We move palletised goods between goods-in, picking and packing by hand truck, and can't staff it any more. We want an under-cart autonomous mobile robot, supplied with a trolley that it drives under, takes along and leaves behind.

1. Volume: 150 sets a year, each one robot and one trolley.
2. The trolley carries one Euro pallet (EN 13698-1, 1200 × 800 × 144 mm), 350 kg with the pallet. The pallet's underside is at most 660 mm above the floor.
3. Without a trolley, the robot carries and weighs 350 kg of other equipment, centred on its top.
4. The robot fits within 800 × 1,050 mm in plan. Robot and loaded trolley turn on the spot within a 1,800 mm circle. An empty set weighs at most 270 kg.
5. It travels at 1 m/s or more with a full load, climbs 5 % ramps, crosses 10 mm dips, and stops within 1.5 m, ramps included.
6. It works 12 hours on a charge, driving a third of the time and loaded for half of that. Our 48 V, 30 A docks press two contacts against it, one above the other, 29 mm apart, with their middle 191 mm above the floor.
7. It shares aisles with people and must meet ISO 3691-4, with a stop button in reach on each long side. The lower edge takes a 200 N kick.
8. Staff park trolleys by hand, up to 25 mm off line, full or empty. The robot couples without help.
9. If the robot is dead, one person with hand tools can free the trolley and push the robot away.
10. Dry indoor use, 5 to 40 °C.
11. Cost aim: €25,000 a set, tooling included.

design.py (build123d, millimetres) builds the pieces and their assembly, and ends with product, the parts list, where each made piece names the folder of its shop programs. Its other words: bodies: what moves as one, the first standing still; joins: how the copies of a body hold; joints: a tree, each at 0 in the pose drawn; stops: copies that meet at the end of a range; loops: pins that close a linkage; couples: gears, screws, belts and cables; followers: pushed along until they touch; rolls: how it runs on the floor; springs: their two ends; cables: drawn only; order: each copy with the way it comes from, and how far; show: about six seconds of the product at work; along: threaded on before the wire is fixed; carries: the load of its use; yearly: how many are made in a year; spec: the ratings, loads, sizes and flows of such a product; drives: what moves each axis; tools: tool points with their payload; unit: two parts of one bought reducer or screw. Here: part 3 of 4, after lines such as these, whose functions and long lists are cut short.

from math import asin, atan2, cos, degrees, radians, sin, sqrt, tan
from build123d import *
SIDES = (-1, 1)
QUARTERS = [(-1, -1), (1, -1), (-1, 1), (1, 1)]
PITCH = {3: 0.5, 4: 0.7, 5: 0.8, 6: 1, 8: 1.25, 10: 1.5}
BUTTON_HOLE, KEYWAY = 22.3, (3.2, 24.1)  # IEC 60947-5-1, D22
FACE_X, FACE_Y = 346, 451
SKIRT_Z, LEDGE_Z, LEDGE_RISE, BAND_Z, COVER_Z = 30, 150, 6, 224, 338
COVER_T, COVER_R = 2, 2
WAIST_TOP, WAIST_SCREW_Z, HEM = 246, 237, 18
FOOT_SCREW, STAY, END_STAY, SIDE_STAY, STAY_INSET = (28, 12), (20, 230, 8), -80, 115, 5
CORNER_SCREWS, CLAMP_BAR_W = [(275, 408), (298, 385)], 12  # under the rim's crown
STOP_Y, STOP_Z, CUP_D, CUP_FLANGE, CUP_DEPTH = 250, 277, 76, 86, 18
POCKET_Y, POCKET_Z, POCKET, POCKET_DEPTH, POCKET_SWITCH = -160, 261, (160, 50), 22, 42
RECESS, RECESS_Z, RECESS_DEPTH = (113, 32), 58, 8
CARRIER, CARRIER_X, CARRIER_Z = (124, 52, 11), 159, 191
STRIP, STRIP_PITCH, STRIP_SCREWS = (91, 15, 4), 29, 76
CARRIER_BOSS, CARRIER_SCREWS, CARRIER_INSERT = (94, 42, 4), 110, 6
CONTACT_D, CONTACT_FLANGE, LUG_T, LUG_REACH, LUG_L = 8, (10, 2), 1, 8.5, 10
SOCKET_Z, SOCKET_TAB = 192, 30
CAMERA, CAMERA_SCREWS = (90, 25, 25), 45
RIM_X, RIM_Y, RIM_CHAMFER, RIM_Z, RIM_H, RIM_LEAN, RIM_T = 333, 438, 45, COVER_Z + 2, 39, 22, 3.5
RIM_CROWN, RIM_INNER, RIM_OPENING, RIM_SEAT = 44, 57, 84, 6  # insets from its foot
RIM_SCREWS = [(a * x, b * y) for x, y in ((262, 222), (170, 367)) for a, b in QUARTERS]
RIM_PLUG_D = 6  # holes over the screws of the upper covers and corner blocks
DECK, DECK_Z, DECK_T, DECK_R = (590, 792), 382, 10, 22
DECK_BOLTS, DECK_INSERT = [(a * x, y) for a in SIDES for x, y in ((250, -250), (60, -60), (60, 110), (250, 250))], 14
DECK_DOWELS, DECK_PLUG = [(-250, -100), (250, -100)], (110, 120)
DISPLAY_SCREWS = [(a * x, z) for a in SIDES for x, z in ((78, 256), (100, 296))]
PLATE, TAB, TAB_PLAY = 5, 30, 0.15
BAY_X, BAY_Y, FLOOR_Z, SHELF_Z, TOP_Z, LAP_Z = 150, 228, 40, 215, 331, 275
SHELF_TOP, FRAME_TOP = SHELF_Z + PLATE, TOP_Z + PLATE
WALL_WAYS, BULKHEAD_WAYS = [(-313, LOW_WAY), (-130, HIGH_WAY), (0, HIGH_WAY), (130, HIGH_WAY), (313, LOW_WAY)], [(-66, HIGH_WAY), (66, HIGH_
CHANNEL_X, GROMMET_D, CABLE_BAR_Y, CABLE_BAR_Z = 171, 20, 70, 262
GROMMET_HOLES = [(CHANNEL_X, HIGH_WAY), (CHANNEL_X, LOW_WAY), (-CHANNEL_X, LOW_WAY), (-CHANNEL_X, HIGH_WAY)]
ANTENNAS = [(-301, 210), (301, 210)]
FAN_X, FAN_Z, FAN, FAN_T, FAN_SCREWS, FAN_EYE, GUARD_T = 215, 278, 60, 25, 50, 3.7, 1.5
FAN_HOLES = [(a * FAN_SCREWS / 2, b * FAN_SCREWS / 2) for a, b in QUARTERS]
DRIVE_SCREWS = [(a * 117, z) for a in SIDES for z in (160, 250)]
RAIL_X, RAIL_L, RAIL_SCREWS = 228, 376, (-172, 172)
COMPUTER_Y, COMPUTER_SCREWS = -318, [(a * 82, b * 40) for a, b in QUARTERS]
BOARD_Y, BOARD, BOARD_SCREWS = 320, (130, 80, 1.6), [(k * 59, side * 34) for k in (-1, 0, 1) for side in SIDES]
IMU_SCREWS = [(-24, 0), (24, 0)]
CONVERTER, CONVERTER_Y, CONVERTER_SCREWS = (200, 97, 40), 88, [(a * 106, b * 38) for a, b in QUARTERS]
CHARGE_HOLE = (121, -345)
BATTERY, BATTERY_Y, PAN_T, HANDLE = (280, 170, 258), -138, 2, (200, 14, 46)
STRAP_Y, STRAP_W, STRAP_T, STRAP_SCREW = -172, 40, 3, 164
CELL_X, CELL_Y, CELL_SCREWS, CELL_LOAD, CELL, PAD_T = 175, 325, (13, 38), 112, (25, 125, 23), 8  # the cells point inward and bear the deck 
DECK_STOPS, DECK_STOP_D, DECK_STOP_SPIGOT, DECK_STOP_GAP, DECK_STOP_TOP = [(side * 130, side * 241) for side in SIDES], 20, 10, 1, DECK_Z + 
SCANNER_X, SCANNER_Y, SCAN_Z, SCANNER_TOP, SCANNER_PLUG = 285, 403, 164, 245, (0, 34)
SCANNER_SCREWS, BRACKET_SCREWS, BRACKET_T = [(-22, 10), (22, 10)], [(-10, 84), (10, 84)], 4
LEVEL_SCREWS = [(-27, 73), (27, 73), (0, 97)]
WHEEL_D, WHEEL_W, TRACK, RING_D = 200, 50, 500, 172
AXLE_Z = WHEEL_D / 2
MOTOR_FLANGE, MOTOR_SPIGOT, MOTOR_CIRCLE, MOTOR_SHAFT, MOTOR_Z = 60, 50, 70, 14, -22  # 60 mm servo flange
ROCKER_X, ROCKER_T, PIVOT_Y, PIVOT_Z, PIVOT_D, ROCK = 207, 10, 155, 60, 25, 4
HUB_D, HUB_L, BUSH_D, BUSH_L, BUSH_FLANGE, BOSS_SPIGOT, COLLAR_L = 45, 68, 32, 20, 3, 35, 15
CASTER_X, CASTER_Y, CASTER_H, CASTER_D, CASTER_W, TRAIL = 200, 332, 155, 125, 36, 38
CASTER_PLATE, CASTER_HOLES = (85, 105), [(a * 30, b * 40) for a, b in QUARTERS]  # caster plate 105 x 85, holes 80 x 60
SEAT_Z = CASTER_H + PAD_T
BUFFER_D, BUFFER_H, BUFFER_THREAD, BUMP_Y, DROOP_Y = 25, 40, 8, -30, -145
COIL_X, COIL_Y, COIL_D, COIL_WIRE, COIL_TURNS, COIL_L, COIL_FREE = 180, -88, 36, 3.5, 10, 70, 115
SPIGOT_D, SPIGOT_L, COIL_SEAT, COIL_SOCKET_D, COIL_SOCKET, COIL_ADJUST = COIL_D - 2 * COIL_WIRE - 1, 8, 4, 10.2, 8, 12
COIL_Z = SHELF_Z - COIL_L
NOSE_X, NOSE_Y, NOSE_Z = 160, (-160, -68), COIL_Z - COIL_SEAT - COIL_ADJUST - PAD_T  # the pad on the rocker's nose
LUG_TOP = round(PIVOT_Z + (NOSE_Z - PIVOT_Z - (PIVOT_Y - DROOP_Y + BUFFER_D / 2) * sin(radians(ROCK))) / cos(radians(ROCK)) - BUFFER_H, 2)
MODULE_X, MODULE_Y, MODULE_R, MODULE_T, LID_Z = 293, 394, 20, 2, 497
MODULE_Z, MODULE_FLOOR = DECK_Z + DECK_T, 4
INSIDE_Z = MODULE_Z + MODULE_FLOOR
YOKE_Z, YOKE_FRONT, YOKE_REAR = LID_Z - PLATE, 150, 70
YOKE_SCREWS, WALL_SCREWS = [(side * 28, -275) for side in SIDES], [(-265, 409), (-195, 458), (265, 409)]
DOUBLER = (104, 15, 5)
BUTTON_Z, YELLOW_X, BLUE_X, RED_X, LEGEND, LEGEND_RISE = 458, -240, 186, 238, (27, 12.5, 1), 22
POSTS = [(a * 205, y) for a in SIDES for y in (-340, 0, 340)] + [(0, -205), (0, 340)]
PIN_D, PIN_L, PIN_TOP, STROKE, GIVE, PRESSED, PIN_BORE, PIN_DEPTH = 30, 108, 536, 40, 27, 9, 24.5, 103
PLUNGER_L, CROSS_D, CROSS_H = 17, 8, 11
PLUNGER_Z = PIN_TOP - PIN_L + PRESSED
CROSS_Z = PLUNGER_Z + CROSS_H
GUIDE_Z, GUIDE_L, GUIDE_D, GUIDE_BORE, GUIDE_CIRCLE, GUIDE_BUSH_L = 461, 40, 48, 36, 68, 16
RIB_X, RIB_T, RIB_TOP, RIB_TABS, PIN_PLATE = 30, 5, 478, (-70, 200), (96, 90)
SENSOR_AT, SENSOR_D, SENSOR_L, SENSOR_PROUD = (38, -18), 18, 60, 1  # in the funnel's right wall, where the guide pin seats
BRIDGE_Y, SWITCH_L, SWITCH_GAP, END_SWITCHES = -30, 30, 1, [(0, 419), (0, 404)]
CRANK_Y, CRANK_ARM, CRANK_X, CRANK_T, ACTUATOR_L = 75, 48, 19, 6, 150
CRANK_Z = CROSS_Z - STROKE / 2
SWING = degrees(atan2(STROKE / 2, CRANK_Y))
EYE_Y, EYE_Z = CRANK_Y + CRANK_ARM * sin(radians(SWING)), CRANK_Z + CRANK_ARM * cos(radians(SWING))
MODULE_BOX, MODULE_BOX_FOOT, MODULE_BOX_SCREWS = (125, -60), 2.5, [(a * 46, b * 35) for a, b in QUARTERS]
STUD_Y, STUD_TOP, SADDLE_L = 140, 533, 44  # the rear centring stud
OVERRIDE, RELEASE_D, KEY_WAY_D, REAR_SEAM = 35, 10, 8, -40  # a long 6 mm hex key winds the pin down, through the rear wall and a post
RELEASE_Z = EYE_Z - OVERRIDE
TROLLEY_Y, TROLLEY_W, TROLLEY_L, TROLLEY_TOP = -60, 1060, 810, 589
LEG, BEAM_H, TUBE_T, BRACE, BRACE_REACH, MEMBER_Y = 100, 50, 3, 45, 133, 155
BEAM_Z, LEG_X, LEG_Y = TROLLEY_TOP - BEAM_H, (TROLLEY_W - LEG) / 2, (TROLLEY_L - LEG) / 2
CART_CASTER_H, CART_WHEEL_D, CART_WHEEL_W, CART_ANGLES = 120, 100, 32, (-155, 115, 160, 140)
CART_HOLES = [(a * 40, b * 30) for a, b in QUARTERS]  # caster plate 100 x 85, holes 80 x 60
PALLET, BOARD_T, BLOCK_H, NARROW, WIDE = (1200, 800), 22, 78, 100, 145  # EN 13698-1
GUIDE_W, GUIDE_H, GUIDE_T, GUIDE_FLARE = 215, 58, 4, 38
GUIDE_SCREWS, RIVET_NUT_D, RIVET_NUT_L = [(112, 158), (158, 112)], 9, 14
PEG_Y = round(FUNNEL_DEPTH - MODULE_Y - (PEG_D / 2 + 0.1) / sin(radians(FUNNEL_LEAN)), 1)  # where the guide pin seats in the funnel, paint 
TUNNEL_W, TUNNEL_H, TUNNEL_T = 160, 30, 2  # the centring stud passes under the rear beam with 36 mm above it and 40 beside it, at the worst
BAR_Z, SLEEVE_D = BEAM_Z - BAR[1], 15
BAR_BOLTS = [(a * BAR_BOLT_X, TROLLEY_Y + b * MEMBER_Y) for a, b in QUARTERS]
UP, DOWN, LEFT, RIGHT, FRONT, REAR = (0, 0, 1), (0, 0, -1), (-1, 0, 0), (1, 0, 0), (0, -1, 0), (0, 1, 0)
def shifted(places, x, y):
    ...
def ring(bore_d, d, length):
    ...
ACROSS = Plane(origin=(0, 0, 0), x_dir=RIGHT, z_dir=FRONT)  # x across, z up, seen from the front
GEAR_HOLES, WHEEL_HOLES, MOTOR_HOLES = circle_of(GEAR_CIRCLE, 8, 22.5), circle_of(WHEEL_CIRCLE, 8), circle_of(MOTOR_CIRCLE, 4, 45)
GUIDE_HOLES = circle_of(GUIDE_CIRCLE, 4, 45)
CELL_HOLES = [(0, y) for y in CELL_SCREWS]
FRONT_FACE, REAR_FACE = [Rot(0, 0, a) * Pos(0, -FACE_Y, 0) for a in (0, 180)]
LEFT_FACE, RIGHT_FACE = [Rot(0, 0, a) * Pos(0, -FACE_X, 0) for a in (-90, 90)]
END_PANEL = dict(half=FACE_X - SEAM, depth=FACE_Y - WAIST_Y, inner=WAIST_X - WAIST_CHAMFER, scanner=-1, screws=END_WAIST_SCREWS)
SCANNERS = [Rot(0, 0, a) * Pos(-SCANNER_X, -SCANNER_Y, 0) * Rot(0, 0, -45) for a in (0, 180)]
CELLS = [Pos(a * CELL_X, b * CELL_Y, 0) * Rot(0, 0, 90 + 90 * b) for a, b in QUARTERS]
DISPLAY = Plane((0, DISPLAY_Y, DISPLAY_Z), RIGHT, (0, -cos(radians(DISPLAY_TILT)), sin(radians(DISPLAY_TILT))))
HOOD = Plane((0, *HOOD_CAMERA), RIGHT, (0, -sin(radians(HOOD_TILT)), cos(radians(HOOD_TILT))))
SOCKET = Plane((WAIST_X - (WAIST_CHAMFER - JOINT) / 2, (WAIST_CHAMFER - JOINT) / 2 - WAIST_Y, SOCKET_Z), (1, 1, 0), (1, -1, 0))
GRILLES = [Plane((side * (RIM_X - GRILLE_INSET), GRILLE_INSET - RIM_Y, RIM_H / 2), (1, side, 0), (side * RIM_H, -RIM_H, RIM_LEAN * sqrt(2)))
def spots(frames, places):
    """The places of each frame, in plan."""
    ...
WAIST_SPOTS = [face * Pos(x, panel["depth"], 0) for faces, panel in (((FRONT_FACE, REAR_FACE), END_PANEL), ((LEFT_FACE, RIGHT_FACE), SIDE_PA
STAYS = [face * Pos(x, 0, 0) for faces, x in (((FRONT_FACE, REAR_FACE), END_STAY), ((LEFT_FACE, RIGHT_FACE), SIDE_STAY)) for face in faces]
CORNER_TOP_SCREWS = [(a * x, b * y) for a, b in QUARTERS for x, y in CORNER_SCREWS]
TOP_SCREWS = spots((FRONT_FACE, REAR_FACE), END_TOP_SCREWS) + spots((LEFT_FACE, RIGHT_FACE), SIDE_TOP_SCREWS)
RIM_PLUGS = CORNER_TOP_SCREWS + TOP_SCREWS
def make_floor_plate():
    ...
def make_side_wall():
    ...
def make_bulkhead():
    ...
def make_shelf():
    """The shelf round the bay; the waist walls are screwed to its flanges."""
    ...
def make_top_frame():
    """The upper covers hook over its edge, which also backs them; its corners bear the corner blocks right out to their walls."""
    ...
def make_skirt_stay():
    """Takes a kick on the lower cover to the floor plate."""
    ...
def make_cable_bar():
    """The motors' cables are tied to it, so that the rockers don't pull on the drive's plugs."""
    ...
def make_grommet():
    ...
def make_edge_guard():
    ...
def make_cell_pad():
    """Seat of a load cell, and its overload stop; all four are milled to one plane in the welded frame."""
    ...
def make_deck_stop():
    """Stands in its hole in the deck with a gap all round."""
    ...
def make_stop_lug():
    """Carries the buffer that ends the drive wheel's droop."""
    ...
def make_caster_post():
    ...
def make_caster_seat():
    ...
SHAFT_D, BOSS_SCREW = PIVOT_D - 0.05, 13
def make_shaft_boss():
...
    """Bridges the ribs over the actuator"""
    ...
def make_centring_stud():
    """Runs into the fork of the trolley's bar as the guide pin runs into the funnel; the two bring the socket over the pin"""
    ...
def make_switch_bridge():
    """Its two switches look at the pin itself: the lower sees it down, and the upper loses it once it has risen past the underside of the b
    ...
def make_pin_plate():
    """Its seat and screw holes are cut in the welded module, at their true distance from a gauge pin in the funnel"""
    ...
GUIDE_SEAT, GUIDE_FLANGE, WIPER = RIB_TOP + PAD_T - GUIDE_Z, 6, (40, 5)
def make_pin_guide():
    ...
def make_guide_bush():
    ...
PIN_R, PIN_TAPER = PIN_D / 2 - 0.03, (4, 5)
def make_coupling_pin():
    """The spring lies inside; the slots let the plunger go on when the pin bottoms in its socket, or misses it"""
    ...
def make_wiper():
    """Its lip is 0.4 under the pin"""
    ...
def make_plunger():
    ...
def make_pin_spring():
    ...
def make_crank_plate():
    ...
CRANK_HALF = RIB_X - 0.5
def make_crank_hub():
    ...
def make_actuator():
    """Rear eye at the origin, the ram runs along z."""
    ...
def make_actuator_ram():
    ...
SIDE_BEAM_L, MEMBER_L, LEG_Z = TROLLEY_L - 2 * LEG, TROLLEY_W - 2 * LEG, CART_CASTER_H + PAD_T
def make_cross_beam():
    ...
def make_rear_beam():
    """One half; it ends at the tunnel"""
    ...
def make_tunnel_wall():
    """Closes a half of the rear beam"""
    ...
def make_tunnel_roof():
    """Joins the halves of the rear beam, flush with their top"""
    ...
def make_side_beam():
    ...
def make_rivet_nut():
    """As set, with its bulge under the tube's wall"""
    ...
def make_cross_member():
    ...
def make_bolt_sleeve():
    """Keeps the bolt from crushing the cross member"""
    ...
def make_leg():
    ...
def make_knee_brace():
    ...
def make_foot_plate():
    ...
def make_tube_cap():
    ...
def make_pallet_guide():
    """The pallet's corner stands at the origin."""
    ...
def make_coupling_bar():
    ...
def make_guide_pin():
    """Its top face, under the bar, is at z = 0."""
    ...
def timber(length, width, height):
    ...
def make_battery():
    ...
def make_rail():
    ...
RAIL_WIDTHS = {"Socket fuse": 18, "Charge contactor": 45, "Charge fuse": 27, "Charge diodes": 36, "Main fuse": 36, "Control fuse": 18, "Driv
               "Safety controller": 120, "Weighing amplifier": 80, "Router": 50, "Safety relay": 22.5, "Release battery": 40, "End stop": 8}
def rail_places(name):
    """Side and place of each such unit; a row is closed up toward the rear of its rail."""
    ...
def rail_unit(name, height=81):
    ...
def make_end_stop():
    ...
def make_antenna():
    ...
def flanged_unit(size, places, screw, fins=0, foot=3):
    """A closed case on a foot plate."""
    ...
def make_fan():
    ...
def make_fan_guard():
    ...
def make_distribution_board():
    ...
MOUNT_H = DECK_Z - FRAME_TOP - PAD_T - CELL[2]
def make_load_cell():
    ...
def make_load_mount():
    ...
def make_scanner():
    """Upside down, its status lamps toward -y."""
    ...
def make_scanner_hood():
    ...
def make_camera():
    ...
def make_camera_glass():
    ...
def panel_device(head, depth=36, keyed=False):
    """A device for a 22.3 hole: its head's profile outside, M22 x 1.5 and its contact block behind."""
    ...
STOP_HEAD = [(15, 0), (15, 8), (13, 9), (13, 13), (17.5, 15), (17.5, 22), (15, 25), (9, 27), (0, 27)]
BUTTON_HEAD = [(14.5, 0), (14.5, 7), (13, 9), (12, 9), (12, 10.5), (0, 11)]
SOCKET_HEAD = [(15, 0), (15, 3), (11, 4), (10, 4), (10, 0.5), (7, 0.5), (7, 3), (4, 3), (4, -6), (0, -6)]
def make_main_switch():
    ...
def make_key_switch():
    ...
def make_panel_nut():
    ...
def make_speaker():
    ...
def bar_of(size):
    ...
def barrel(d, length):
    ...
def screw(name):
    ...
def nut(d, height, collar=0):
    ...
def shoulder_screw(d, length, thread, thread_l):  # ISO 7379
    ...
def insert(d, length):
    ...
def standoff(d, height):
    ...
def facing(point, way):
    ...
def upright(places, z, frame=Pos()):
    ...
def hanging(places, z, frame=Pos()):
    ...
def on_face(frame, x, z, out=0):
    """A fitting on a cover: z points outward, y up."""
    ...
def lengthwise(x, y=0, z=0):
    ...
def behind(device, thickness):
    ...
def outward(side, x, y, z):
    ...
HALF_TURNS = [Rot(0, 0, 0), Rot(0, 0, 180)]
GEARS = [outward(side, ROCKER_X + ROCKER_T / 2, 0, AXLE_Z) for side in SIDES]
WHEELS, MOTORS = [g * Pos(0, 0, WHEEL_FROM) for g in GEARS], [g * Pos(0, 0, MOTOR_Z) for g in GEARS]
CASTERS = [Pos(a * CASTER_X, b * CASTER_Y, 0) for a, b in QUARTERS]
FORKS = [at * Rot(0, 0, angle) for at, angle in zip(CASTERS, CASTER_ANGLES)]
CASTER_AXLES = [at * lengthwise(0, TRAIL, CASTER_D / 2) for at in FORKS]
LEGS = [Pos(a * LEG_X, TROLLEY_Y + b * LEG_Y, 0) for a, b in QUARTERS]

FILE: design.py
CART_FORKS = [at * Rot(0, 0, angle) for at, angle in zip(LEGS, CART_ANGLES)]
CART_AXLES = [at * lengthwise(0, TRAIL, CART_WHEEL_D / 2) for at in CART_FORKS]
PALLET_GUIDES = [Pos(a * PALLET[0] / 2, TROLLEY_Y + b * PALLET[1] / 2, TROLLEY_TOP) * Rot(0, 0, angle) for (a, b), angle in zip(QUARTERS, (0, 90, 270, 180))]
PALLET_AT, EDGE_Y, DECK_BOARD_Y = Pos(0, TROLLEY_Y, TROLLEY_TOP + GUIDE_T), (PALLET[1] - NARROW) / 2, (PALLET[1] - WIDE) / 2
BLOCKS_X = [k * (PALLET[0] - WIDE) / 2 for k in (-1, 0, 1)]
CARRIER_AT = on_face(FRONT_FACE, CARRIER_X, CARRIER_Z, -END_PANEL["depth"])
CAMERA_POCKET = on_face(FRONT_FACE, 0, RECESS_Z)
CAMERAS = [CAMERA_POCKET * Pos(0, 0, 2 - RECESS_DEPTH), HOOD.location]
CUPS = [on_face(face, STOP_Y, STOP_Z) for face in (LEFT_FACE, RIGHT_FACE)]
SWITCH_POCKET = on_face(RIGHT_FACE, POCKET_Y, POCKET_Z)
MAIN_SWITCH, KEY_SWITCH = [SWITCH_POCKET * Pos(side * POCKET_SWITCH, 0, -POCKET_DEPTH) for side in SIDES]
YELLOW, BLUE, RED = [ACROSS.location * Pos(x, BUTTON_Z, MODULE_Y) for x in (YELLOW_X, BLUE_X, RED_X)]
STOPS = [cup * Pos(0, 0, -CUP_DEPTH) for cup in CUPS] + [RED * Pos(0, 0, 1)]
SOCKETS = [turn * SOCKET.location for turn in HALF_TURNS]
PLUG = Pos(*DECK_PLUG, MODULE_Z)
DRIVE = ACROSS.location * Pos(0, 205, -BAY_Y)
FANS = [facing((side * FAN_X, BAY_Y + PLATE, FAN_Z), REAR) for side in SIDES]
CRANK = Pos(0, CRANK_Y, CRANK_Z) * Rot(-SWING, 0, 0)
ACTUATOR = Pos(0, EYE_Y + ACTUATOR_L, EYE_Z) * ACROSS.location
WALLS, BULKHEADS = [lengthwise(-BAY_X - PLATE), lengthwise(BAY_X)], [Pos(0, y, 0) * ACROSS.location for y in (-BAY_Y, BAY_Y + PLATE)]
SWITCH_FACE = -PIN_R - SWITCH_GAP
COILS = [(side * COIL_X, COIL_Y) for side in SIDES]
SLEEVE_END = -CARRIER_BOSS[2] - CONTACT_FLANGE[1]
STUD_SEATS = [at for x, y in STRIP_HOLES for at in hanging([(x, y)], SLEEVE_END - LUG_T * (x < 0), CARRIER_AT)]
MODULE_FRONT = ACROSS.offset(MODULE_Y).location
DOUBLERS = [face.offset(-MODULE_T - DOUBLER[2]).location for face in FUNNEL_FACES]
TUNNEL_WALLS = [outward(side, TUNNEL_W / 2, TROLLEY_Y + LEG_Y, BEAM_Z + BEAM_H / 2) for side in SIDES]


def knee(leg, way, flush):
    """A brace from the leg's face that looks along way up to the beam, near the frame's outer face."""
    way, flush = Vector(way), Vector(flush)
    along, across = (way + Vector(UP)).normalized(), (Vector(UP) - way).normalized()
    return leg * Plane(way * LEG / 2 + flush * (LEG / 2 - BRACE / 2 - 2 * TUBE_T) + Vector(0, 0, BEAM_Z - BRACE_REACH) + across * BRACE / 2, across, along).location


PLACES = {
    "Floor plate": [Pos(0, 0, FLOOR_Z)],
    "Side wall": WALLS, "Bulkhead": BULKHEADS,
    "Skirt stay": [at * Pos(0, 0, FLOOR_Z - STAY[2]) for at in STAYS],
    "Cable bar": [Pos(0, CABLE_BAR_Y, CABLE_BAR_Z)],
    "Grommet": upright(GROMMET_HOLES[:3], 0, BULKHEADS[0]) + [Pos(*CHARGE_HOLE, SHELF_Z)],
    "Edge guard": [at for wall in WALLS for at in upright(WALL_WAYS, 0, wall)] + upright(BULKHEAD_WAYS, 0, BULKHEADS[1]),
    "Shelf": [Pos(0, 0, SHELF_Z)],
    "Top frame": [Pos(0, 0, TOP_Z)],
    "Cell pad": [at * Pos(0, 0, FRAME_TOP) for at in CELLS],
    "Deck stop": upright(DECK_STOPS, FRAME_TOP),
    "Caster post": [at * Pos(0, 0, SEAT_Z) for at in CASTERS[:2]],
    "Caster seat": [at * Pos(0, 0, CASTER_H) * Rot(0, 0, 90 - 90 * side) for at, side in zip(CASTERS, SIDES)],
    "Tail seat": [at * Pos(0, 0, CASTER_H) for at in CASTERS[2:]],
    "Shaft boss": [outward(side, BAY_X, PIVOT_Y, PIVOT_Z) for side in SIDES],
    "Battery pan": [Pos(0, BATTERY_Y, FLOOR_Z + PLATE)],
    "Pivot shaft": [lengthwise(0, PIVOT_Y, PIVOT_Z)],
    "Collar": [outward(side, ROCKER_X + HUB_L / 2 + BUSH_FLANGE + 0.2, PIVOT_Y, PIVOT_Z) for side in SIDES],
    "Shaft screw": [facing((side * (BAY_X + BOSS_SCREW), PIVOT_Y, PIVOT_Z - SHAFT_D / 2 - 10), DOWN) for side in SIDES],
    "Stop lug": [Pos(side * COIL_X, DROOP_Y, LUG_TOP - PLATE) * Rot(0, 0, 90 - 90 * side) for side in SIDES],
    "Buffer": [at for side in SIDES for at in upright([(side * ROCKER_X, BUMP_Y)], SHELF_Z) + hanging([(side * COIL_X, DROOP_Y)], LUG_TOP)],
    "Buffer screw": [at for side in SIDES for at in upright([(side * ROCKER_X, BUMP_Y)], SHELF_TOP) + hanging([(side * COIL_X, DROOP_Y)], LUG_TOP - PLATE)],

    "Nose pad": [Pos(-COIL_X, COIL_Y, NOSE_Z + PAD_T) * Rot(0, 180, 0), Pos(COIL_X, COIL_Y, NOSE_Z)],
    "Spring spigot": upright(COILS, SHELF_Z - SPIGOT_L), "Spigot screw": upright(COILS, SHELF_TOP),
    "Wheel spring": upright(COILS, COIL_Z), "Spring seat": upright(COILS, COIL_Z - COIL_SEAT),
    "Adjusting bolt": hanging(COILS, COIL_Z - COIL_SEAT + COIL_SOCKET - 40), "Adjusting nut": hanging(COILS, NOSE_Z),
    "Rocker": [lengthwise(side * ROCKER_X - ROCKER_T / 2, 0, AXLE_Z) for side in SIDES],
    "Rocker hub": [lengthwise(side * ROCKER_X - HUB_L / 2, PIVOT_Y, PIVOT_Z) for side in SIDES],
    "Pivot bush": [facing((side * ROCKER_X + end * (HUB_L / 2 + BUSH_FLANGE), PIVOT_Y, PIVOT_Z), (-end, 0, 0)) for side in SIDES for end in SIDES],
    "Gear carrier": GEARS, "Gear input": GEARS, "Gear housing": WHEELS,
    "Gear screw": [at for g in GEARS for at in hanging(GEAR_HOLES, -ROCKER_T, g)],
    "Hub screw": [at for g in GEARS for at in hanging([HUB_SCREW], -3, g * ACROSS.location)],
    "Motor": MOTORS, "Motor rotor": MOTORS, "Motor brake": MOTORS, "Motor encoder": MOTORS,
    "Motor screw": [at for m in MOTORS for at in hanging(MOTOR_HOLES, -8, m)],
    "Wheel ring": WHEELS, "Tyre": WHEELS,
    "Wheel screw": [at for w in WHEELS for at in upright(WHEEL_HOLES, WHEEL_W - RING_RECESS, w)],
    "Caster plate": CASTERS, "Caster fork": FORKS, "Caster wheel": CASTER_AXLES, "Caster tread": CASTER_AXLES,
    "Caster bolt": [at for c in CASTERS for at in hanging(CASTER_HOLES, CASTER_H - 3, c)],
    "Battery": [Pos(0, BATTERY_Y, BATTERY_Z)],
    "Battery pad": [Pos(side * PAD_X, BATTERY_Y, PAN_TOP) * Rot(0, 0, 90) for side in SIDES],
    "Strap foam": upright([(side * FOAM_X, STRAP_Y) for side in SIDES], STRAP_Z - FOAM[2]),
    "Battery strap": [Pos(0, STRAP_Y, STRAP_Z)],
    "Strap screw": upright([(side * STRAP_SCREW, STRAP_Y) for side in SIDES], FRAME_TOP + STRAP_T),
    "Servo drive": [DRIVE],
    "Drive screw": upright(DRIVE_SCREWS, 3 - BAY_Y, ACROSS.location),
    "Inertial sensor": [Pos(0, 0, FLOOR_Z + PLATE)], "Converter 24 V": [Pos(0, CONVERTER_Y, FLOOR_Z + PLATE)],
    "Computer": [Pos(0, COMPUTER_Y, SHELF_TOP)],
    "Unit screw": upright(IMU_SCREWS + shifted(CONVERTER_SCREWS, 0, CONVERTER_Y), FLOOR_Z + PLATE + 3) + upright(shifted(COMPUTER_SCREWS, 0, COMPUTER_Y), SHELF_TOP + 3),
    "Rail": upright([(side * RAIL_X, 0) for side in SIDES], SHELF_TOP),
    "Rail screw": upright([(side * RAIL_X, y) for side in SIDES for y in RAIL_SCREWS], SHELF_TOP + 1),
    **{name: [Pos(side * RAIL_X, y, SHELF_TOP) for side, y in rail_places(name)] for name in RAIL_WIDTHS},
    "Board spacer": upright(shifted(BOARD_SCREWS, 0, BOARD_Y), SHELF_TOP),
    "Distribution board": [Pos(0, BOARD_Y, SHELF_TOP + 10)],
    "Board screw": upright(shifted(BOARD_SCREWS, 0, BOARD_Y), SHELF_TOP + 10 + BOARD[2]),
    "Fan": FANS,
    "Fan guard": [f * Pos(0, 0, FAN_T) for f in FANS],
    "Fan screw": [at for f in FANS for at in upright(FAN_HOLES, FAN_T + GUARD_T, f)],
    "Antenna": upright(ANTENNAS, FRAME_TOP),
    "Scanner bracket": [at * Pos(0, 0, SHELF_TOP) for at in SCANNERS],
    "Scanner": SCANNERS, "Scanner hood": SCANNERS,
    "Scanner screw": [at for s in SCANNERS for at in upright(SCANNER_SCREWS, SCANNER_TOP + BRACKET_T, s)],
    "Bracket screw": [at for s in SCANNERS for at in upright(BRACKET_SCREWS, SHELF_TOP + BRACKET_T, s)],
    "Level screw": [at for s in SCANNERS for at in upright(LEVEL_SCREWS, SHELF_TOP + 6, s)],
    "Lower front cover": [FRONT_FACE], "Lower rear cover": [REAR_FACE], "Lower side cover": [LEFT_FACE, RIGHT_FACE],
    "Upper front cover": [FRONT_FACE], "Upper rear cover": [REAR_FACE], "Upper left cover": [LEFT_FACE], "Upper right cover": [RIGHT_FACE],
    "Lower scanner corner": HALF_TURNS, "Lower socket corner": HALF_TURNS, "Upper scanner corner": HALF_TURNS, "Upper corner": HALF_TURNS,
    "Corner tie": [turn * Pos(hand * FACE_X, -FACE_Y, TIE_Z) * Rot(0, 0, 45 + 45 * hand) for hand in SIDES for turn in HALF_TURNS],
    "Tie screw": [at for hand in SIDES for turn in HALF_TURNS for at in hanging(handed(TIE_SCREWS, hand), SOLE_Z, turn)],
    "Foot screw": [at for hand in SIDES for turn in HALF_TURNS for at in hanging(handed(HEM_SCREWS, hand), SKIRT_Z, turn)] + hanging(spots(STAYS, [(0, FOOT_SCREW[1])]), SKIRT_Z),
    "Waist screw": [on_face(at, 0, WAIST_SCREW_Z) for at in WAIST_SPOTS] + [at * Pos(0, WAIST_SCREW_Z - SOCKET_Z, 0) for at in SOCKETS],
    "Band screw": upright(TOP_SCREWS, COVER_Z),
    "Clamp bar": [Pos(a * (CORNER_SCREWS[0][0] + CORNER_SCREWS[1][0]) / 2, b * (CORNER_SCREWS[0][1] + CORNER_SCREWS[1][1]) / 2, ROOF.origin.Z) * Rot(0, 0, -45 * a * b) for a, b in QUARTERS],
    "Corner screw": upright(CORNER_TOP_SCREWS, BRACKET_T, ROOF.location),
    "Camera pocket": [CAMERA_POCKET], "Camera": CAMERAS, "Camera glass": CAMERAS,
    "Camera screw": [at for c in CAMERAS for at in hanging(CAMERA_HOLES, -CAMERA[2] - CORNER_T, c)],
    "Contact carrier": [CARRIER_AT],
    "Carrier insert": hanging([(side * CARRIER_SCREWS / 2, 0) for side in SIDES], 0, CARRIER_AT),
    "Carrier screw": hanging([(side * CARRIER_SCREWS / 2, 0) for side in SIDES], -COVER_T, CARRIER_AT),
    "Charging strip": upright([(0, side * STRIP_PITCH / 2) for side in SIDES], CARRIER[2], CARRIER_AT),
    "Strip screw": upright(STRIP_HOLES, CARRIER[2] + STRIP[2], CARRIER_AT),
    "Contact sleeve": upright(STRIP_HOLES, -CARRIER_BOSS[2], CARRIER_AT), "Cable lug": hanging(STRIP_HOLES[::2], SLEEVE_END, CARRIER_AT),
    "Strip washer": STUD_SEATS, "Strip nut": [at * Pos(0, 0, 1) for at in STUD_SEATS],
    "Charging socket": SOCKETS[:1], "Service socket": SOCKETS[1:],
    "Stop cup": CUPS, "Stop button": STOPS, "Stop disc": [RED],
    "Switch pocket": [SWITCH_POCKET], "Main switch": [MAIN_SWITCH], "Key switch": [KEY_SWITCH],
    "Light strip": [face * Pos(LIGHT_X, LIGHT_Y, BAND_Z - 2.5) for face in (LEFT_FACE, RIGHT_FACE)],
    "Legend plate": [at * Pos(0, LEGEND_RISE, 0) for at in (YELLOW, BLUE)],
    "Yellow button": [YELLOW], "Blue button": [BLUE], "Deck plug": [PLUG],
    "Panel nut": [behind(at, CORNER_T) for at in (*STOPS, MAIN_SWITCH, KEY_SWITCH, *SOCKETS)] + [behind(YELLOW, MODULE_T), behind(BLUE, MODULE_T), behind(PLUG, DECK_T)],
    "Display housing": [DISPLAY.location], "Display glass": [Pos()], "Display panel": [Pos()],
    "Display insert": hanging(DISPLAY_SCREWS, FACE_Y, ACROSS.location),
    "Display screw": hanging(DISPLAY_SCREWS, FACE_Y - COVER_T, ACROSS.location),
    "Rim spacer": upright(RIM_SCREWS, FRAME_TOP),
    "Rim": [Pos(0, 0, RIM_Z)],
    "Rim washer": upright(RIM_SCREWS, RIM_Z + RIM_SEAT + RIM_T),
    "Rim screw": upright(RIM_SCREWS, RIM_Z + RIM_SEAT + RIM_T + 1),
    "Rim plug": upright(RIM_PLUGS, RIM_Z + RIM_H),
    "Speaker": [Pos(0, 0, RIM_Z) * grille.offset(-RIM_T).location for grille in GRILLES],
    "Load cell": [at * Pos(0, 0, FRAME_TOP + PAD_T) for at in CELLS],
    "Cell screw": upright(spots(CELLS, CELL_HOLES), FRAME_TOP + PAD_T + CELL[2]),
    "Load mount": upright(spots(CELLS, [(0, CELL_LOAD)]), DECK_Z - MOUNT_H),
    "Deck": [Pos(0, 0, DECK_Z)],
    "Deck screw": upright(spots(CELLS, [(0, CELL_LOAD)]), MODULE_Z),
    "Deck dowel": upright(DECK_DOWELS, DECK_Z),
    "Deck insert": upright(DECK_BOLTS, DECK_Z),
    "Module floor": [Pos(0, 0, MODULE_Z)], "Left module wall": [Pos(0, 0, MODULE_Z)], "Right module wall": [Pos(0, 0, MODULE_Z)],
    "Module washer": upright(DECK_BOLTS, INSIDE_Z),
    "Module bolt": upright(DECK_BOLTS, INSIDE_Z + 2),
    "Lid post": upright(POSTS[:-1], INSIDE_Z), "Key post": upright(POSTS[-1:], INSIDE_Z),
    "Release plug": [facing((0, MODULE_Y, RELEASE_Z), REAR)],
    "Funnel yoke": [Pos(0, 0, YOKE_Z)],
    "Module lid": [Pos(0, 0, LID_Z)],
    "Lid screw": upright(POSTS + YOKE_SCREWS, LID_Z + MODULE_T),
    "Funnel doubler": DOUBLERS[:1], "Sensor doubler": DOUBLERS[1:],
    "Funnel screw": [at for face in FUNNEL_FACES for at in upright(FUNNEL_HOLES, 0, face.location)],
    "Wall screw": upright(WALL_SCREWS, 0, MODULE_FRONT), "Tie mount": hanging(WALL_SCREWS, -MODULE_T, MODULE_FRONT), "Wall nut": hanging(WALL_SCREWS, -MODULE_T - 2, MODULE_FRONT),
    "Stud saddle": [Pos(0, STUD_Y, YOKE_Z)], "Centring stud": [Pos(0, STUD_Y, YOKE_Z)],
    "Rib": [lengthwise(-RIB_X - RIB_T), lengthwise(RIB_X)],
    "Switch bridge": [Pos(0, BRIDGE_Y, 0) * ACROSS.location],
    "Pin plate": [Pos(0, 0, RIB_TOP)],
    "Pin guide": [Pos(0, 0, GUIDE_Z)],
    "Guide bush": [Pos(0, 0, GUIDE_Z + 2 + k * GUIDE_BUSH_L) for k in (0, 1)],
    "Wiper": [Pos(0, 0, GUIDE_Z + GUIDE_L - WIPER[1])],
    "Guide screw": upright(GUIDE_HOLES, GUIDE_Z + GUIDE_SEAT + GUIDE_FLANGE),
    "Coupling pin": [Pos(0, 0, PIN_TOP - PIN_L)], "Plunger": [Pos(0, 0, PLUNGER_Z)],
    "Pin spring": [Pos(0, 0, PLUNGER_Z + PLUNGER_L)],
    "Cross pin": [lengthwise(-CRANK_X - CRANK_T, 0, CROSS_Z)],
    "Crank hub": [CRANK * lengthwise(0)],
    "Crank plate": [CRANK * lengthwise(x) for x in (-CRANK_X - CRANK_T, CRANK_X)],
    "Crank bush": [CRANK * lengthwise(x) for x in (-CRANK_HALF, CRANK_HALF - 15)],
    "Crank axle": [lengthwise(RIB_X + RIB_T, CRANK_Y, CRANK_Z)],
    "Crank nut": [facing((-RIB_X - RIB_T, CRANK_Y, CRANK_Z), LEFT)],
    "Actuator": [ACTUATOR], "Actuator ram": [ACTUATOR],
    "Ram pin": [lengthwise(CRANK_X + CRANK_T, EYE_Y, EYE_Z)],
    "Actuator pin": [lengthwise(RIB_X + RIB_T, EYE_Y + ACTUATOR_L, EYE_Z)],
    "Pin nut": [facing((-CRANK_X - CRANK_T, EYE_Y, EYE_Z), LEFT), facing((-RIB_X - RIB_T, EYE_Y + ACTUATOR_L, EYE_Z), LEFT)],
    "Ram spacer": [outward(side, 9.25, EYE_Y, EYE_Z) for side in SIDES],
    "Actuator spacer": [outward(side, 10.25, EYE_Y + ACTUATOR_L, EYE_Z) for side in SIDES],
    "End switch": upright(END_SWITCHES, -SWITCH_FACE, ACROSS.location),
    "End switch nut": upright(END_SWITCHES, RIB_T - BRIDGE_Y, ACROSS.location),
    "Trolley sensor": hanging([SENSOR_AT], SENSOR_PROUD, FUNNEL_FACES[1].location),
    "Sensor nut": hanging([SENSOR_AT], 0, DOUBLERS[1]),
    "Module controller": [Pos(*MODULE_BOX, INSIDE_Z)],
    "Controller screw": upright(shifted(MODULE_BOX_SCREWS, *MODULE_BOX), INSIDE_Z + MODULE_BOX_FOOT),
    "Cross beam": [lengthwise(-TROLLEY_W / 2, TROLLEY_Y - LEG_Y, BEAM_Z + BEAM_H / 2)],
    "Rear beam": [at * Pos(0, 0, PLATE) for at in TUNNEL_WALLS], "Tunnel wall": TUNNEL_WALLS,
    "Tunnel roof": [lengthwise(-TUNNEL_W / 2, TROLLEY_Y + LEG_Y, BEAM_Z + (BEAM_H + TUNNEL_H) / 2)],
    "Side beam": [Plane((side * LEG_X, TROLLEY_Y + side * SIDE_BEAM_L / 2, BEAM_Z + BEAM_H / 2), (side, 0, 0), (0, -side, 0)).location for side in SIDES],
    "Cross member": [lengthwise(-MEMBER_L / 2, TROLLEY_Y + side * MEMBER_Y, BEAM_Z + BEAM_H / 2) for side in SIDES],
    "Bolt sleeve": upright(BAR_BOLTS, BEAM_Z),
    "Leg": [at * Pos(0, 0, LEG_Z) for at in LEGS],
    "Foot plate": [at * Pos(0, 0, CART_CASTER_H) for at in LEGS],
    "Knee brace": [k for at, (a, b) in zip(LEGS, QUARTERS) for k in (knee(at, (-a, 0, 0), (0, b, 0)), knee(at, (0, -b, 0), (a, 0, 0)))],
    "Tube cap": [outward(a, TROLLEY_W / 2, TROLLEY_Y + b * LEG_Y, BEAM_Z + BEAM_H / 2) for a, b in QUARTERS],
    "Pallet guide": PALLET_GUIDES,
    "Rivet nut": [at for g in PALLET_GUIDES for at in upright(GUIDE_SCREWS, 0, g)],
    "Pallet guide screw": [at for g in PALLET_GUIDES for at in upright(GUIDE_SCREWS, GUIDE_T, g)],
    "Coupling bar": [Pos(0, 0, BAR_Z)],
    "Bar bolt": hanging(BAR_BOLTS, BAR_Z),
    "Bar nut": upright(BAR_BOLTS, TROLLEY_TOP),
    "Guide pin": [Pos(0, PEG_Y, BAR_Z)],
    "Guide pin screw": upright([(0, PEG_Y)], BEAM_Z),
    "Trolley caster plate": LEGS, "Trolley caster fork": CART_FORKS, "Trolley caster wheel": CART_AXLES, "Trolley caster tread": CART_AXLES,
    "Trolley caster bolt": [at for c in LEGS for at in hanging(CART_HOLES, CART_CASTER_H - 3, c)],
    "Narrow board": upright([(0, side * EDGE_Y) for side in SIDES], 0, PALLET_AT) + upright([(0, side * DECK_BOARD_Y / 2) for side in SIDES], 2 * BOARD_T + BLOCK_H, PALLET_AT),
    "Wide board": [PALLET_AT] + upright([(0, k * DECK_BOARD_Y) for k in (-1, 0, 1)], 2 * BOARD_T + BLOCK_H, PALLET_AT),
    "Stringer board": upright([(x, 0) for x in BLOCKS_X], BOARD_T + BLOCK_H, PALLET_AT),
    "Edge block": upright([(x, side * EDGE_Y) for x in BLOCKS_X for side in SIDES], BOARD_T, PALLET_AT),
    "Middle block": upright([(x, 0) for x in BLOCKS_X], BOARD_T, PALLET_AT),
}
SCREWS = {  # all that have no lock nut carry a nylon locking patch
    "Shaft screw": "ISO4026 M6x10", "Hub screw": "ISO4762 M3x10", "Buffer screw": "ISO7380 M6x12", "Level screw": "ISO4026 M4x6", "Corner screw": "ISO7380 M4x12",
    "Gear screw": "ISO4762 M6x20", "Motor screw": "ISO4762 M5x16", "Wheel screw": "ISO4762 M6x40", "Caster bolt": "ISO4017 M8x12",
    "Strap screw": "ISO4762 M5x8", "Drive screw": "ISO4762 M5x8", "Unit screw": "ISO4762 M4x8", "Rail screw": "ISO7380 M5x6",
    "Board screw": "ISO7380 M3x6", "Fan screw": "ISO4762 M3x30", "Scanner screw": "ISO4762 M5x10", "Bracket screw": "ISO4762 M5x10",
    "Tie screw": "ISO7380 M4x8", "Foot screw": "ISO7380 M4x6", "Waist screw": "ISO7380 M4x8", "Band screw": "ISO7380 M4x8", "Camera screw": "ISO7380 M3x6",
    "Carrier screw": "ISO7380 M4x8", "Strip screw": "ISO10642 M4x30", "Display screw": "ISO7380 M5x10", "Rim screw": "ISO7380 M5x10",
    "Cell screw": "ISO4762 M8x35", "Deck screw": "ISO10642 M8x16", "Module bolt": "ISO4762 M10x16", "Lid screw": "ISO7380 M6x12",
    "Guide screw": "ISO7380 M6x12", "Controller screw": "ISO4762 M3x6", "Pallet guide screw": "ISO7380 M6x16", "Bar bolt": "ISO4017 M8x80",
    "Guide pin screw": "ISO4762 M10x35", "Trolley caster bolt": "ISO4017 M8x12",
    "Spigot screw": "ISO7380 M6x12", "Adjusting bolt": "ISO4017 M10x40", "Funnel screw": "ISO7380 M4x8", "Wall screw": "ISO7380 M4x12",
}


def copies(name, shape=None):
    shape = screw(SCREWS[name]) if shape is None else shape
    return [at * shape for at in PLACES[name]]


if __name__ == "__main__":
    assembly = Compound(children=[
        *copies("Floor plate", make_floor_plate()),  # Floor plate
        *copies("Side wall", make_side_wall()),  # Side wall
        *copies("Bulkhead", make_bulkhead()),  # Bulkhead
        *copies("Shelf", make_shelf()),  # Shelf
        *copies("Top frame", make_top_frame()),  # Top frame
        *copies("Skirt stay", make_skirt_stay()),  # Skirt stay
        *copies("Cable bar", make_cable_bar()),  # Cable bar
        *copies("Grommet", make_grommet()),  # Grommet
        *copies("Edge guard", make_edge_guard()),  # Edge guard
        *copies("Cell pad", make_cell_pad()),  # Cell pad
        *copies("Deck stop", make_deck_stop()),  # Deck stop
        *copies("Caster post", make_caster_post()),  # Caster post
        *copies("Caster seat", make_caster_seat()),  # Caster seat
        *copies("Shaft boss", make_shaft_boss()),  # Shaft boss
        *copies("Stop lug", make_stop_lug()),  # Stop lug
        *copies("Battery pan", make_battery_pan()),  # Battery pan
        *copies("Pivot shaft", make_pivot_shaft()),  # Pivot shaft
        *copies("Collar", make_collar()),  # Collar
        *copies("Shaft screw"),  # Shaft screw
        *copies("Hub screw"),  # Hub screw
        *copies("Buffer", make_buffer()),  # Buffer
        *copies("Buffer screw"),  # Buffer screw
        *copies("Rocker", make_rocker()),  # Rocker
        *copies("Rocker hub", make_rocker_hub()),  # Rocker hub
        *copies("Nose pad", make_nose_pad()),  # Nose pad
        *copies("Tail seat", make_tail_seat()),  # Tail seat
        *copies("Spring spigot", make_spring_spigot()),  # Spring spigot
        *copies("Spigot screw"),  # Spigot screw
        *copies("Wheel spring", make_wheel_spring()),  # Wheel spring
        *copies("Spring seat", make_spring_seat()),  # Spring seat
        *copies("Adjusting bolt"),  # Adjusting bolt
        *copies("Adjusting nut", nut(10, 5)),  # Adjusting nut
        *copies("Pivot bush", make_pivot_bush()),  # Pivot bush
        *copies("Gear carrier", make_gear_carrier()),  # Gear carrier
        *copies("Gear input", make_gear_input()),  # Gear input
        *copies("Gear housing", make_gear_housing()),  # Gear housing
        *copies("Gear screw"),  # Gear screw
        *copies("Motor", make_motor()),  # Motor
        *copies("Motor rotor", make_motor_rotor()),  # Motor rotor
        *copies("Motor brake", make_motor_brake()),  # Motor brake
        *copies("Motor encoder", make_motor_encoder()),  # Motor encoder
        *copies("Motor screw"),  # Motor screw
        *copies("Wheel ring", make_wheel_ring()),  # Wheel ring
        *copies("Tyre", make_tyre()),  # Tyre
        *copies("Wheel screw"),  # Wheel screw
        *copies("Caster plate", caster_plate(CASTER_PLATE, CASTER_HOLES, CASTER_H, 64)),  # Caster plate
        *copies("Caster fork", caster_fork(CASTER_H, 64, CASTER_D, CASTER_W)),  # Caster fork
        *copies("Caster wheel", caster_wheel(CASTER_D, CASTER_W)),  # Caster wheel
        *copies("Caster tread", caster_tread(CASTER_D, CASTER_W)),  # Caster tread
        *copies("Caster bolt"),  # Caster bolt
        *copies("Battery", make_battery()),  # Battery
        *copies("Battery pad", bar_of(BATTERY_PAD)),  # Battery pad
        *copies("Battery strap", make_battery_strap()),  # Battery strap
        *copies("Strap foam", bar_of(FOAM)),  # Strap foam
        *copies("Strap screw"),  # Strap screw
        *copies("Servo drive", flanged_unit((214, 130, 45), shifted(DRIVE_SCREWS, 0, -205), 5, fins=13)),  # Servo drive
        *copies("Drive screw"),  # Drive screw
        *copies("Inertial sensor", flanged_unit((36, 36, 20), IMU_SCREWS, 4)),  # Inertial sensor
        *copies("Computer", flanged_unit((150, 110, 55), COMPUTER_SCREWS, 4, fins=11)),  # Computer
        *copies("Unit screw"),  # Unit screw
        *copies("Rail", make_rail()),  # Rail
        *copies("Rail screw"),  # Rail screw
        *copies("Charge contactor", rail_unit("Charge contactor")),  # Charge contactor
        *copies("Socket fuse", rail_unit("Socket fuse")),  # Socket fuse
        *copies("Charge fuse", rail_unit("Charge fuse")),  # Charge fuse
        *copies("Charge diodes", rail_unit("Charge diodes")),  # Charge diodes
        *copies("Main fuse", rail_unit("Main fuse")),  # Main fuse
        *copies("Control fuse", rail_unit("Control fuse")),  # Control fuse
        *copies("Drive contactor", rail_unit("Drive contactor")),  # Drive contactor
        *copies("Converter 24 V", flanged_unit(CONVERTER, CONVERTER_SCREWS, 4, fins=9)),  # Converter 24 V
        *copies("Converter 12 V", rail_unit("Converter 12 V")),  # Converter 12 V
        *copies("Return terminal", rail_unit("Return terminal", 66)),  # Return terminal
        *copies("Safety controller", rail_unit("Safety controller")),  # Safety controller
        *copies("Safety relay", rail_unit("Safety relay")),  # Safety relay
        *copies("Release battery", rail_unit("Release battery")),  # Release battery
        *copies("Weighing amplifier", rail_unit("Weighing amplifier")),  # Weighing amplifier
        *copies("Router", rail_unit("Router")),  # Router
        *copies("End stop", make_end_stop()),  # End stop
        *copies("Board spacer", standoff(3, 10)),  # Board spacer
        *copies("Distribution board", make_distribution_board()),  # Distribution board
        *copies("Board screw"),  # Board screw
        *copies("Fan", make_fan()),  # Fan
        *copies("Fan guard", make_fan_guard()),  # Fan guard
        *copies("Fan screw"),  # Fan screw
        *copies("Antenna", make_antenna()),  # Antenna
        *copies("Scanner bracket", make_scanner_bracket()),  # Scanner bracket
        *copies("Scanner", make_scanner()),  # Scanner
        *copies("Scanner hood", make_scanner_hood()),  # Scanner hood
        *copies("Scanner screw"),  # Scanner screw
        *copies("Bracket screw"),  # Bracket screw
        *copies("Level screw"),  # Level screw
        *copies("Lower front cover", make_lower_front_cover()),  # Lower front cover
        *copies("Lower rear cover", make_lower_rear_cover()),  # Lower rear cover
        *copies("Lower side cover", make_lower_side_cover()),  # Lower side cover
        *copies("Upper front cover", make_upper_front_cover()),  # Upper front cover
        *copies("Upper rear cover", make_upper_rear_cover()),  # Upper rear cover
        *copies("Upper left cover", make_upper_left_cover()),  # Upper left cover

        *copies("Upper right cover", make_upper_right_cover()),  # Upper right cover
        *copies("Lower scanner corner", make_lower_scanner_corner()),  # Lower scanner corner
        *copies("Lower socket corner", make_lower_socket_corner()),  # Lower socket corner
        *copies("Upper scanner corner", make_upper_scanner_corner()),  # Upper scanner corner
        *copies("Upper corner", make_upper_corner()),  # Upper corner
        *copies("Corner tie", make_corner_tie()),  # Corner tie
        *copies("Tie screw"),  # Tie screw
        *copies("Foot screw"),  # Foot screw
        *copies("Waist screw"),  # Waist screw
        *copies("Band screw"),  # Band screw
        *copies("Clamp bar", make_clamp_bar()),  # Clamp bar
        *copies("Corner screw"),  # Corner screw
        *copies("Camera pocket", make_camera_pocket()),  # Camera pocket
        *copies("Camera", make_camera()),  # Camera
        *copies("Camera glass", make_camera_glass()),  # Camera glass
        *copies("Camera screw"),  # Camera screw
        *copies("Contact carrier", make_contact_carrier()),  # Contact carrier
        *copies("Carrier insert", insert(4, CARRIER_INSERT)),  # Carrier insert
        *copies("Carrier screw"),  # Carrier screw
        *copies("Charging strip", make_charging_strip()),  # Charging strip
        *copies("Strip screw"),  # Strip screw
        *copies("Contact sleeve", make_contact_sleeve()),  # Contact sleeve
        *copies("Cable lug", make_cable_lug()),  # Cable lug
        *copies("Strip washer", ring(4.3, 9, 1)),  # Strip washer
        *copies("Strip nut", nut(4, 3.2, 1.8)),  # Strip nut
        *copies("Charging socket", panel_device(SOCKET_HEAD, 20)),  # Charging socket
        *copies("Service socket", panel_device(SOCKET_HEAD, 20)),  # Service socket
        *copies("Stop cup", make_stop_cup()),  # Stop cup
        *copies("Stop button", panel_device(STOP_HEAD)),  # Stop button
        *copies("Stop disc", ring(BUTTON_HOLE, 62, 1)),  # Stop disc
        *copies("Switch pocket", make_switch_pocket()),  # Switch pocket
        *copies("Main switch", make_main_switch()),  # Main switch
        *copies("Key switch", make_key_switch()),  # Key switch
        *copies("Light strip", bar_of((LIGHT_L, 10, 2.5))),  # Light strip
        *copies("Yellow button", panel_device(BUTTON_HEAD)),  # Yellow button
        *copies("Blue button", panel_device(BUTTON_HEAD)),  # Blue button
        *copies("Legend plate", bar_of(LEGEND)),  # Legend plate
        *copies("Deck plug", panel_device([(15, 0), (15, 4), (10, 5), (10, 22), (0, 22)], 28)),  # Deck plug
        *copies("Panel nut", make_panel_nut()),  # Panel nut
        *copies("Display housing", make_display_housing()),  # Display housing
        *copies("Display glass", make_display_glass()),  # Display glass
        *copies("Display panel", make_display_panel()),  # Display panel
        *copies("Display insert", insert(5, INSERT_L)),  # Display insert
        *copies("Display screw"),  # Display screw
        *copies("Rim spacer", standoff(5, RIM_Z + RIM_SEAT - FRAME_TOP)),  # Rim spacer
        *copies("Rim", make_rim()),  # Rim
        *copies("Rim washer", ring(5.3, 10, 1)),  # Rim washer
        *copies("Rim screw"),  # Rim screw
        *copies("Rim plug", blanking_plug(RIM_PLUG_D, RIM_T)),  # Rim plug
        *copies("Speaker", make_speaker()),  # Speaker
        *copies("Load cell", make_load_cell()),  # Load cell
        *copies("Cell screw"),  # Cell screw
        *copies("Load mount", make_load_mount()),  # Load mount
        *copies("Deck", make_deck()),  # Deck
        *copies("Deck screw"),  # Deck screw
        *copies("Deck dowel", barrel(8, 16)),  # Deck dowel
        *copies("Deck insert", ring(10, DECK_INSERT, DECK_T)),  # Deck insert
        *copies("Module floor", make_module_floor()),  # Module floor
        *copies("Left module wall", make_left_module_wall()),  # Left module wall
        *copies("Right module wall", make_right_module_wall()),  # Right module wall
        *copies("Module bolt"),  # Module bolt
        *copies("Module washer", ring(10.5, 20, 2)),  # Module washer
        *copies("Lid post", make_lid_post()),  # Lid post
        *copies("Key post", make_key_post()),  # Key post
        *copies("Release plug", blanking_plug(RELEASE_D, MODULE_T)),  # Release plug
        *copies("Funnel yoke", make_funnel_yoke()),  # Funnel yoke
        *copies("Module lid", make_module_lid()),  # Module lid
        *copies("Lid screw"),  # Lid screw
        *copies("Funnel doubler", make_funnel_doubler()),  # Funnel doubler
        *copies("Sensor doubler", make_sensor_doubler()),  # Sensor doubler
        *copies("Funnel screw"),  # Funnel screw
        *copies("Wall screw"),  # Wall screw
        *copies("Tie mount", make_tie_mount()),  # Tie mount
        *copies("Wall nut", nut(4, 3.2, 1.8)),  # Wall nut
        *copies("Rib", make_rib()),  # Rib
        *copies("Stud saddle", make_stud_saddle()),  # Stud saddle
        *copies("Centring stud", make_centring_stud()),  # Centring stud
        *copies("Switch bridge", make_switch_bridge()),  # Switch bridge
        *copies("Pin plate", make_pin_plate()),  # Pin plate
        *copies("Pin guide", make_pin_guide()),  # Pin guide
        *copies("Guide bush", make_guide_bush()),  # Guide bush
        *copies("Wiper", make_wiper()),  # Wiper
        *copies("Guide screw"),  # Guide screw
        *copies("Coupling pin", make_coupling_pin()),  # Coupling pin
        *copies("Plunger", make_plunger()),  # Plunger
        *copies("Pin spring", make_pin_spring()),  # Pin spring
        *copies("Cross pin", barrel(CROSS_D, 2 * (CRANK_X + CRANK_T))),  # Cross pin
        *copies("Crank hub", make_crank_hub()),  # Crank hub
        *copies("Crank plate", make_crank_plate()),  # Crank plate
        *copies("Crank bush", ring(12, 14, 15)),  # Crank bush
        *copies("Crank axle", shoulder_screw(12, 2 * (RIB_X + RIB_T), 10, 16)),  # Crank axle
        *copies("Crank nut", nut(10, 8.4, 3)),  # Crank nut
        *copies("Actuator", make_actuator()),  # Actuator
        *copies("Actuator ram", make_actuator_ram()),  # Actuator ram
        *copies("Ram pin", shoulder_screw(8, 2 * (CRANK_X + CRANK_T), 6, 11)),  # Ram pin
        *copies("Actuator pin", shoulder_screw(8, 2 * (RIB_X + RIB_T), 6, 11)),  # Actuator pin
        *copies("Pin nut", nut(6, 5.2, 1.8)),  # Pin nut
        *copies("Ram spacer", ring(8.2, 14, CRANK_X - 9.5)),  # Ram spacer
        *copies("Actuator spacer", ring(8.2, 14, RIB_X - 10.5)),  # Actuator spacer
        *copies("End switch", barrel(8, SWITCH_L)),  # End switch
        *copies("End switch nut", nut(8, 4)),  # End switch nut
        *copies("Trolley sensor", barrel(SENSOR_D, SENSOR_L)),  # Trolley sensor
        *copies("Sensor nut", nut(SENSOR_D, 4)),  # Sensor nut
        *copies("Module controller", flanged_unit((80, 90, 35), MODULE_BOX_SCREWS, 3, foot=MODULE_BOX_FOOT)),  # Module controller
        *copies("Controller screw"),  # Controller screw
        *copies("Cross beam", make_cross_beam()),  # Cross beam
        *copies("Rear beam", make_rear_beam()),  # Rear beam
        *copies("Tunnel wall", make_tunnel_wall()),  # Tunnel wall
        *copies("Tunnel roof", make_tunnel_roof()),  # Tunnel roof
        *copies("Side beam", make_side_beam()),  # Side beam
        *copies("Cross member", make_cross_member()),  # Cross member
        *copies("Bolt sleeve", make_bolt_sleeve()),  # Bolt sleeve
        *copies("Leg", make_leg()),  # Leg
        *copies("Foot plate", make_foot_plate()),  # Foot plate
        *copies("Knee brace", make_knee_brace()),  # Knee brace
        *copies("Tube cap", make_tube_cap()),  # Tube cap
        *copies("Pallet guide", make_pallet_guide()),  # Pallet guide
        *copies("Rivet nut", make_rivet_nut()),  # Rivet nut
        *copies("Pallet guide screw"),  # Pallet guide screw
        *copies("Coupling bar", make_coupling_bar()),  # Coupling bar
        *copies("Bar bolt"),  # Bar bolt
        *copies("Bar nut", nut(8, 6.8, 2.4)),  # Bar nut
        *copies("Guide pin", make_guide_pin()),  # Guide pin
        *copies("Guide pin screw"),  # Guide pin screw
        *copies("Trolley caster plate", caster_plate((100, 85), CART_HOLES, CART_CASTER_H, 56)),  # Trolley caster plate
        *copies("Trolley caster fork", caster_fork(CART_CASTER_H, 56, CART_WHEEL_D, CART_WHEEL_W, guarded=True)),  # Trolley caster fork
        *copies("Trolley caster wheel", caster_wheel(CART_WHEEL_D, CART_WHEEL_W)),  # Trolley caster wheel
        *copies("Trolley caster tread", caster_tread(CART_WHEEL_D, CART_WHEEL_W)),  # Trolley caster tread
        *copies("Trolley caster bolt"),  # Trolley caster bolt
        *copies("Narrow board", timber(PALLET[0], NARROW, BOARD_T)),  # Narrow board
        *copies("Wide board", timber(PALLET[0], WIDE, BOARD_T)),  # Wide board
        *copies("Stringer board", timber(WIDE, PALLET[1], BOARD_T)),  # Stringer board
        *copies("Edge block", timber(WIDE, NARROW, BLOCK_H)),  # Edge block
        *copies("Middle block", timber(WIDE, WIDE, BLOCK_H)),  # Middle block
    ])


# ================================================================ The product
def every(*names):
    return [f"{name}-{k + 1}" for name in names for k in range(len(PLACES[name]))]


def share(k, of, *names):
    """The k-th of so many equal shares of each piece's copies."""
    return [copy for name in names for copy in every(name)[k * len(PLACES[name]) // of:(k + 1) * len(PLACES[name]) // of]]


def way(place, local=UP):
    return [round(v, 5) for v in (place * Pos(local)).position - place.position]


def point(place, x=0, y=0, z=0):
    return [round(v, 3) for v in (place * Pos(x, y, z)).position]


def made(material, finish, *names):
    return {name: {"folder": name.lower().replace(" ", "_"), "material": material, "finish": finish} for name in names}


def bought(what, finish, grams, *threads, **more):
    return {"bought": what, "finish": finish, "grams": grams, **({"threads": [t for group in threads for t in group]} if threads else {}), **more}


def thread(male, d, z0, z1, places=((0, 0),), pitch=None):
    return [{"male": male, "d": d, "pitch": pitch or PITCH[d], "from": [x, y, z0], "to": [x, y, z1]} for x, y in places]


STEEL, SHEET, BLACK, WHITE, RED_PAINT, GREY = "mild steel S235", "aluminium 5052-H32", "#17181a paint", "#f1f1ef paint", "#d5232b paint", "#c3c5c5 paint"
M22 = thread(True, 22, 0, -16, pitch=1.5)
SERVO = "servo motor 48 V 400 W, 1.27 Nm, 3000 rpm, with 24 V spring brake of 1.3 Nm and two-channel safe encoder"
GEARBOX = "planetary wheel hub gearbox 25:1, 80 Nm, with taper bearings and lip seal"
CASTER, CART_CASTER = "swivel castor 125 mm, 200 kg, sealed ball races", "swivel castor 100 mm, 200 kg, with brake and foot guard"
LIFTER = "linear screw actuator 24 V 40 W, 1200 N, 25 mm stroke, self-locking, with end switches and manual override"
SCANNER, DEPTH_CAMERA, SCREEN = "safety laser scanner 24 V 4 W, 275 degrees", "depth camera USB 5 V 2 W", "touch display 8 inch 12 V 6 W with bonded cover glass"

PALLET_PARTS = {"Narrow board": 1300, "Wide board": 1900, "Stringer board": 1250, "Edge block": 560, "Middle block": 810}

PIECES = {
    **made(STEEL, BLACK, "Floor plate", "Side wall", "Bulkhead", "Shelf", "Top frame", "Cell pad", "Deck stop", "Caster post", "Caster seat", "Shaft boss", "Battery pan", "Skirt stay", "Cable bar", "Stop lug", "Rocker", "Rocker hub", "Nose pad", "Tail seat"),
    **made(STEEL, BLACK, "Module floor", "Left module wall", "Right module wall", "Module lid", "Lid post", "Key post", "Funnel yoke", "Rib", "Switch bridge", "Pin plate", "Stud saddle", "Scanner bracket"),
    **made("structural steel S355", BLACK, "Centring stud"),
    **made(STEEL, "zinc steel", "Battery strap", "Corner tie", "Clamp bar", "Funnel doubler", "Sensor doubler", "Crank plate", "Crank hub", "Coupling bar"),
    **made("structural steel S355", "zinc steel", "Pallet guide"),
    **made(STEEL, GREY, "Cross beam", "Rear beam", "Tunnel wall", "Tunnel roof", "Side beam", "Cross member", "Bolt sleeve", "Leg", "Foot plate", "Knee brace"),
    **made("hardened shaft steel", "steel", "Pivot shaft"),
    **made("phosphor bronze", "bronze", "Pivot bush", "Guide bush", "Plunger"),
    **made("free-cutting steel 11SMnPb30", "zinc steel", "Pin guide", "Spring seat", "Spring spigot"),
    **made("brass C360", "brass", "Contact sleeve"),
    **made("free-cutting steel 11SMnPb30", "blackened steel", "Guide pin"),
    **made("case-hardening steel 16MnCr5", "steel", "Coupling pin"),
    **made("spring steel", "steel", "Pin spring", "Wheel spring"),
    "Deck": {**made("aluminium 6061-T6", BLACK, "Deck")["Deck"], "threads": thread(False, DECK_INSERT, DECK_T, 0, DECK_BOLTS, pitch=1.5)},
    **made("aluminium 6061-T6", "aluminium", "Wheel ring"),
    **made("rubber NBR", "#d9772a rubber", "Tyre"),
    **made(SHEET, RED_PAINT, "Lower front cover", "Lower rear cover", "Upper front cover", "Upper rear cover"),
    **made(SHEET, WHITE, "Lower side cover", "Upper left cover", "Upper right cover"),
    **made("PC-ABS", "#f1f1ef plastic", "Lower scanner corner", "Lower socket corner", "Upper scanner corner", "Upper corner"),
    **made("PA12", WHITE, "Switch pocket"),
    **made("PA12", RED_PAINT, "Display housing", "Camera pocket"),
    **made("PA12", "#f2c500 paint", "Stop cup"),
    **made("ABS", "#141415 plastic", "Rim"),
    **made("acetal (POM)", "#dcd9dc plastic", "Contact carrier"),
    **made("copper", "copper", "Charging strip"),
    **made("FR4", "green", "Distribution board"),
    **{name: {"bought": size} for name, size in SCREWS.items()},
    **{name: {"bought": SCREWS[name], "finish": "blackened steel"} for name in ("Lid screw", "Funnel screw", "Wall screw")},
    "Adjusting nut": {"bought": "ISO4035 M10"}, "Wall nut": {"bought": "ISO10511 M4"},
    "Strip washer": bought("conical spring washer DIN 6796 M4, pressed flat", "steel", 0.4),
    "Cable lug": bought("angled ring cable lug M4, 6 mm2, tinned copper", "tin", 2),
    "Tie mount": bought("screw-on cable tie mount M4", "black plastic", 1, material="PA6"),
    "Rim plug": bought("rubber blanking plug for a 6 mm hole", "black rubber", 0.3, material="rubber EPDM"),
    "Release plug": bought("rubber blanking plug for a 10 mm hole", "black rubber", 0.5, material="rubber EPDM"),
    "Display insert": {"bought": "INSERT M5x8"}, "Carrier insert": {"bought": "INSERT M4x6"}, "Strip nut": {"bought": "ISO10511 M4"},
    "Rim washer": {"bought": "ISO7089 M5"}, "Module washer": {"bought": "ISO7089 M10"}, "End switch nut": {"bought": "ISO4035 M8x1"},
    "Deck dowel": bought("half-length grooved pin 8 x 16", "steel", 6), "Cross pin": bought("centre-grooved pin 8 x 50", "steel", 20),  # ISO 8745 and ISO 8742
    "Deck insert": bought("self-locking steel thread insert M10 in M14 x 1.5, 10 long", "zinc steel", 6, thread(True, DECK_INSERT, DECK_T, 0, pitch=1.5), thread(False, 10, DECK_T, 0)),
    "Rivet nut": bought("rivet nut M6, small countersunk head", "zinc steel", 4, thread(False, 6, -5, -RIVET_NUT_L), set=True),
    "Grommet": bought("rubber grommet for a 20 mm hole in 5 mm plate", "black rubber", 2, material="rubber EPDM"),
    "Edge guard": bought("push-on edge guard for 5 mm plate, 290 long", "black rubber", 10, material="rubber EPDM"),
    "Crank nut": {"bought": "ISO7040 M10"}, "Pin nut": {"bought": "ISO7040 M6"}, "Bar nut": {"bought": "ISO7040 M8"},
    "Collar": bought("clamp collar 25 mm, with its screw", "blackened steel", 125),
    "Buffer": bought("rubber buffer 25 x 40 with M6 socket", "black rubber", 32, thread(False, 6, 0, -BUFFER_THREAD), material="rubber"),
    "Gear carrier": bought(GEARBOX, "blackened steel", 3000, thread(False, 6, 0, WHEEL_FROM - 1, GEAR_HOLES), thread(False, 5, MOTOR_Z, MOTOR_Z + 12, MOTOR_HOLES)),
    "Gear housing": bought(GEARBOX, "blackened steel", 2700, thread(False, 6, GEAR_FLANGE, 0, WHEEL_HOLES)),
    "Gear input": bought(GEARBOX, "steel", 170, [{"male": False, "d": 3, "pitch": PITCH[3], "from": [HUB_SCREW[0], -0.5, HUB_SCREW[1]], "to": [HUB_SCREW[0], -10, HUB_SCREW[1]]}]),
    "Motor": bought(SERVO, "black paint", 1000), "Motor rotor": bought(SERVO, "steel", 400),
    "Motor brake": bought(SERVO, "steel", 400), "Motor encoder": bought(SERVO, "black plastic", 150),
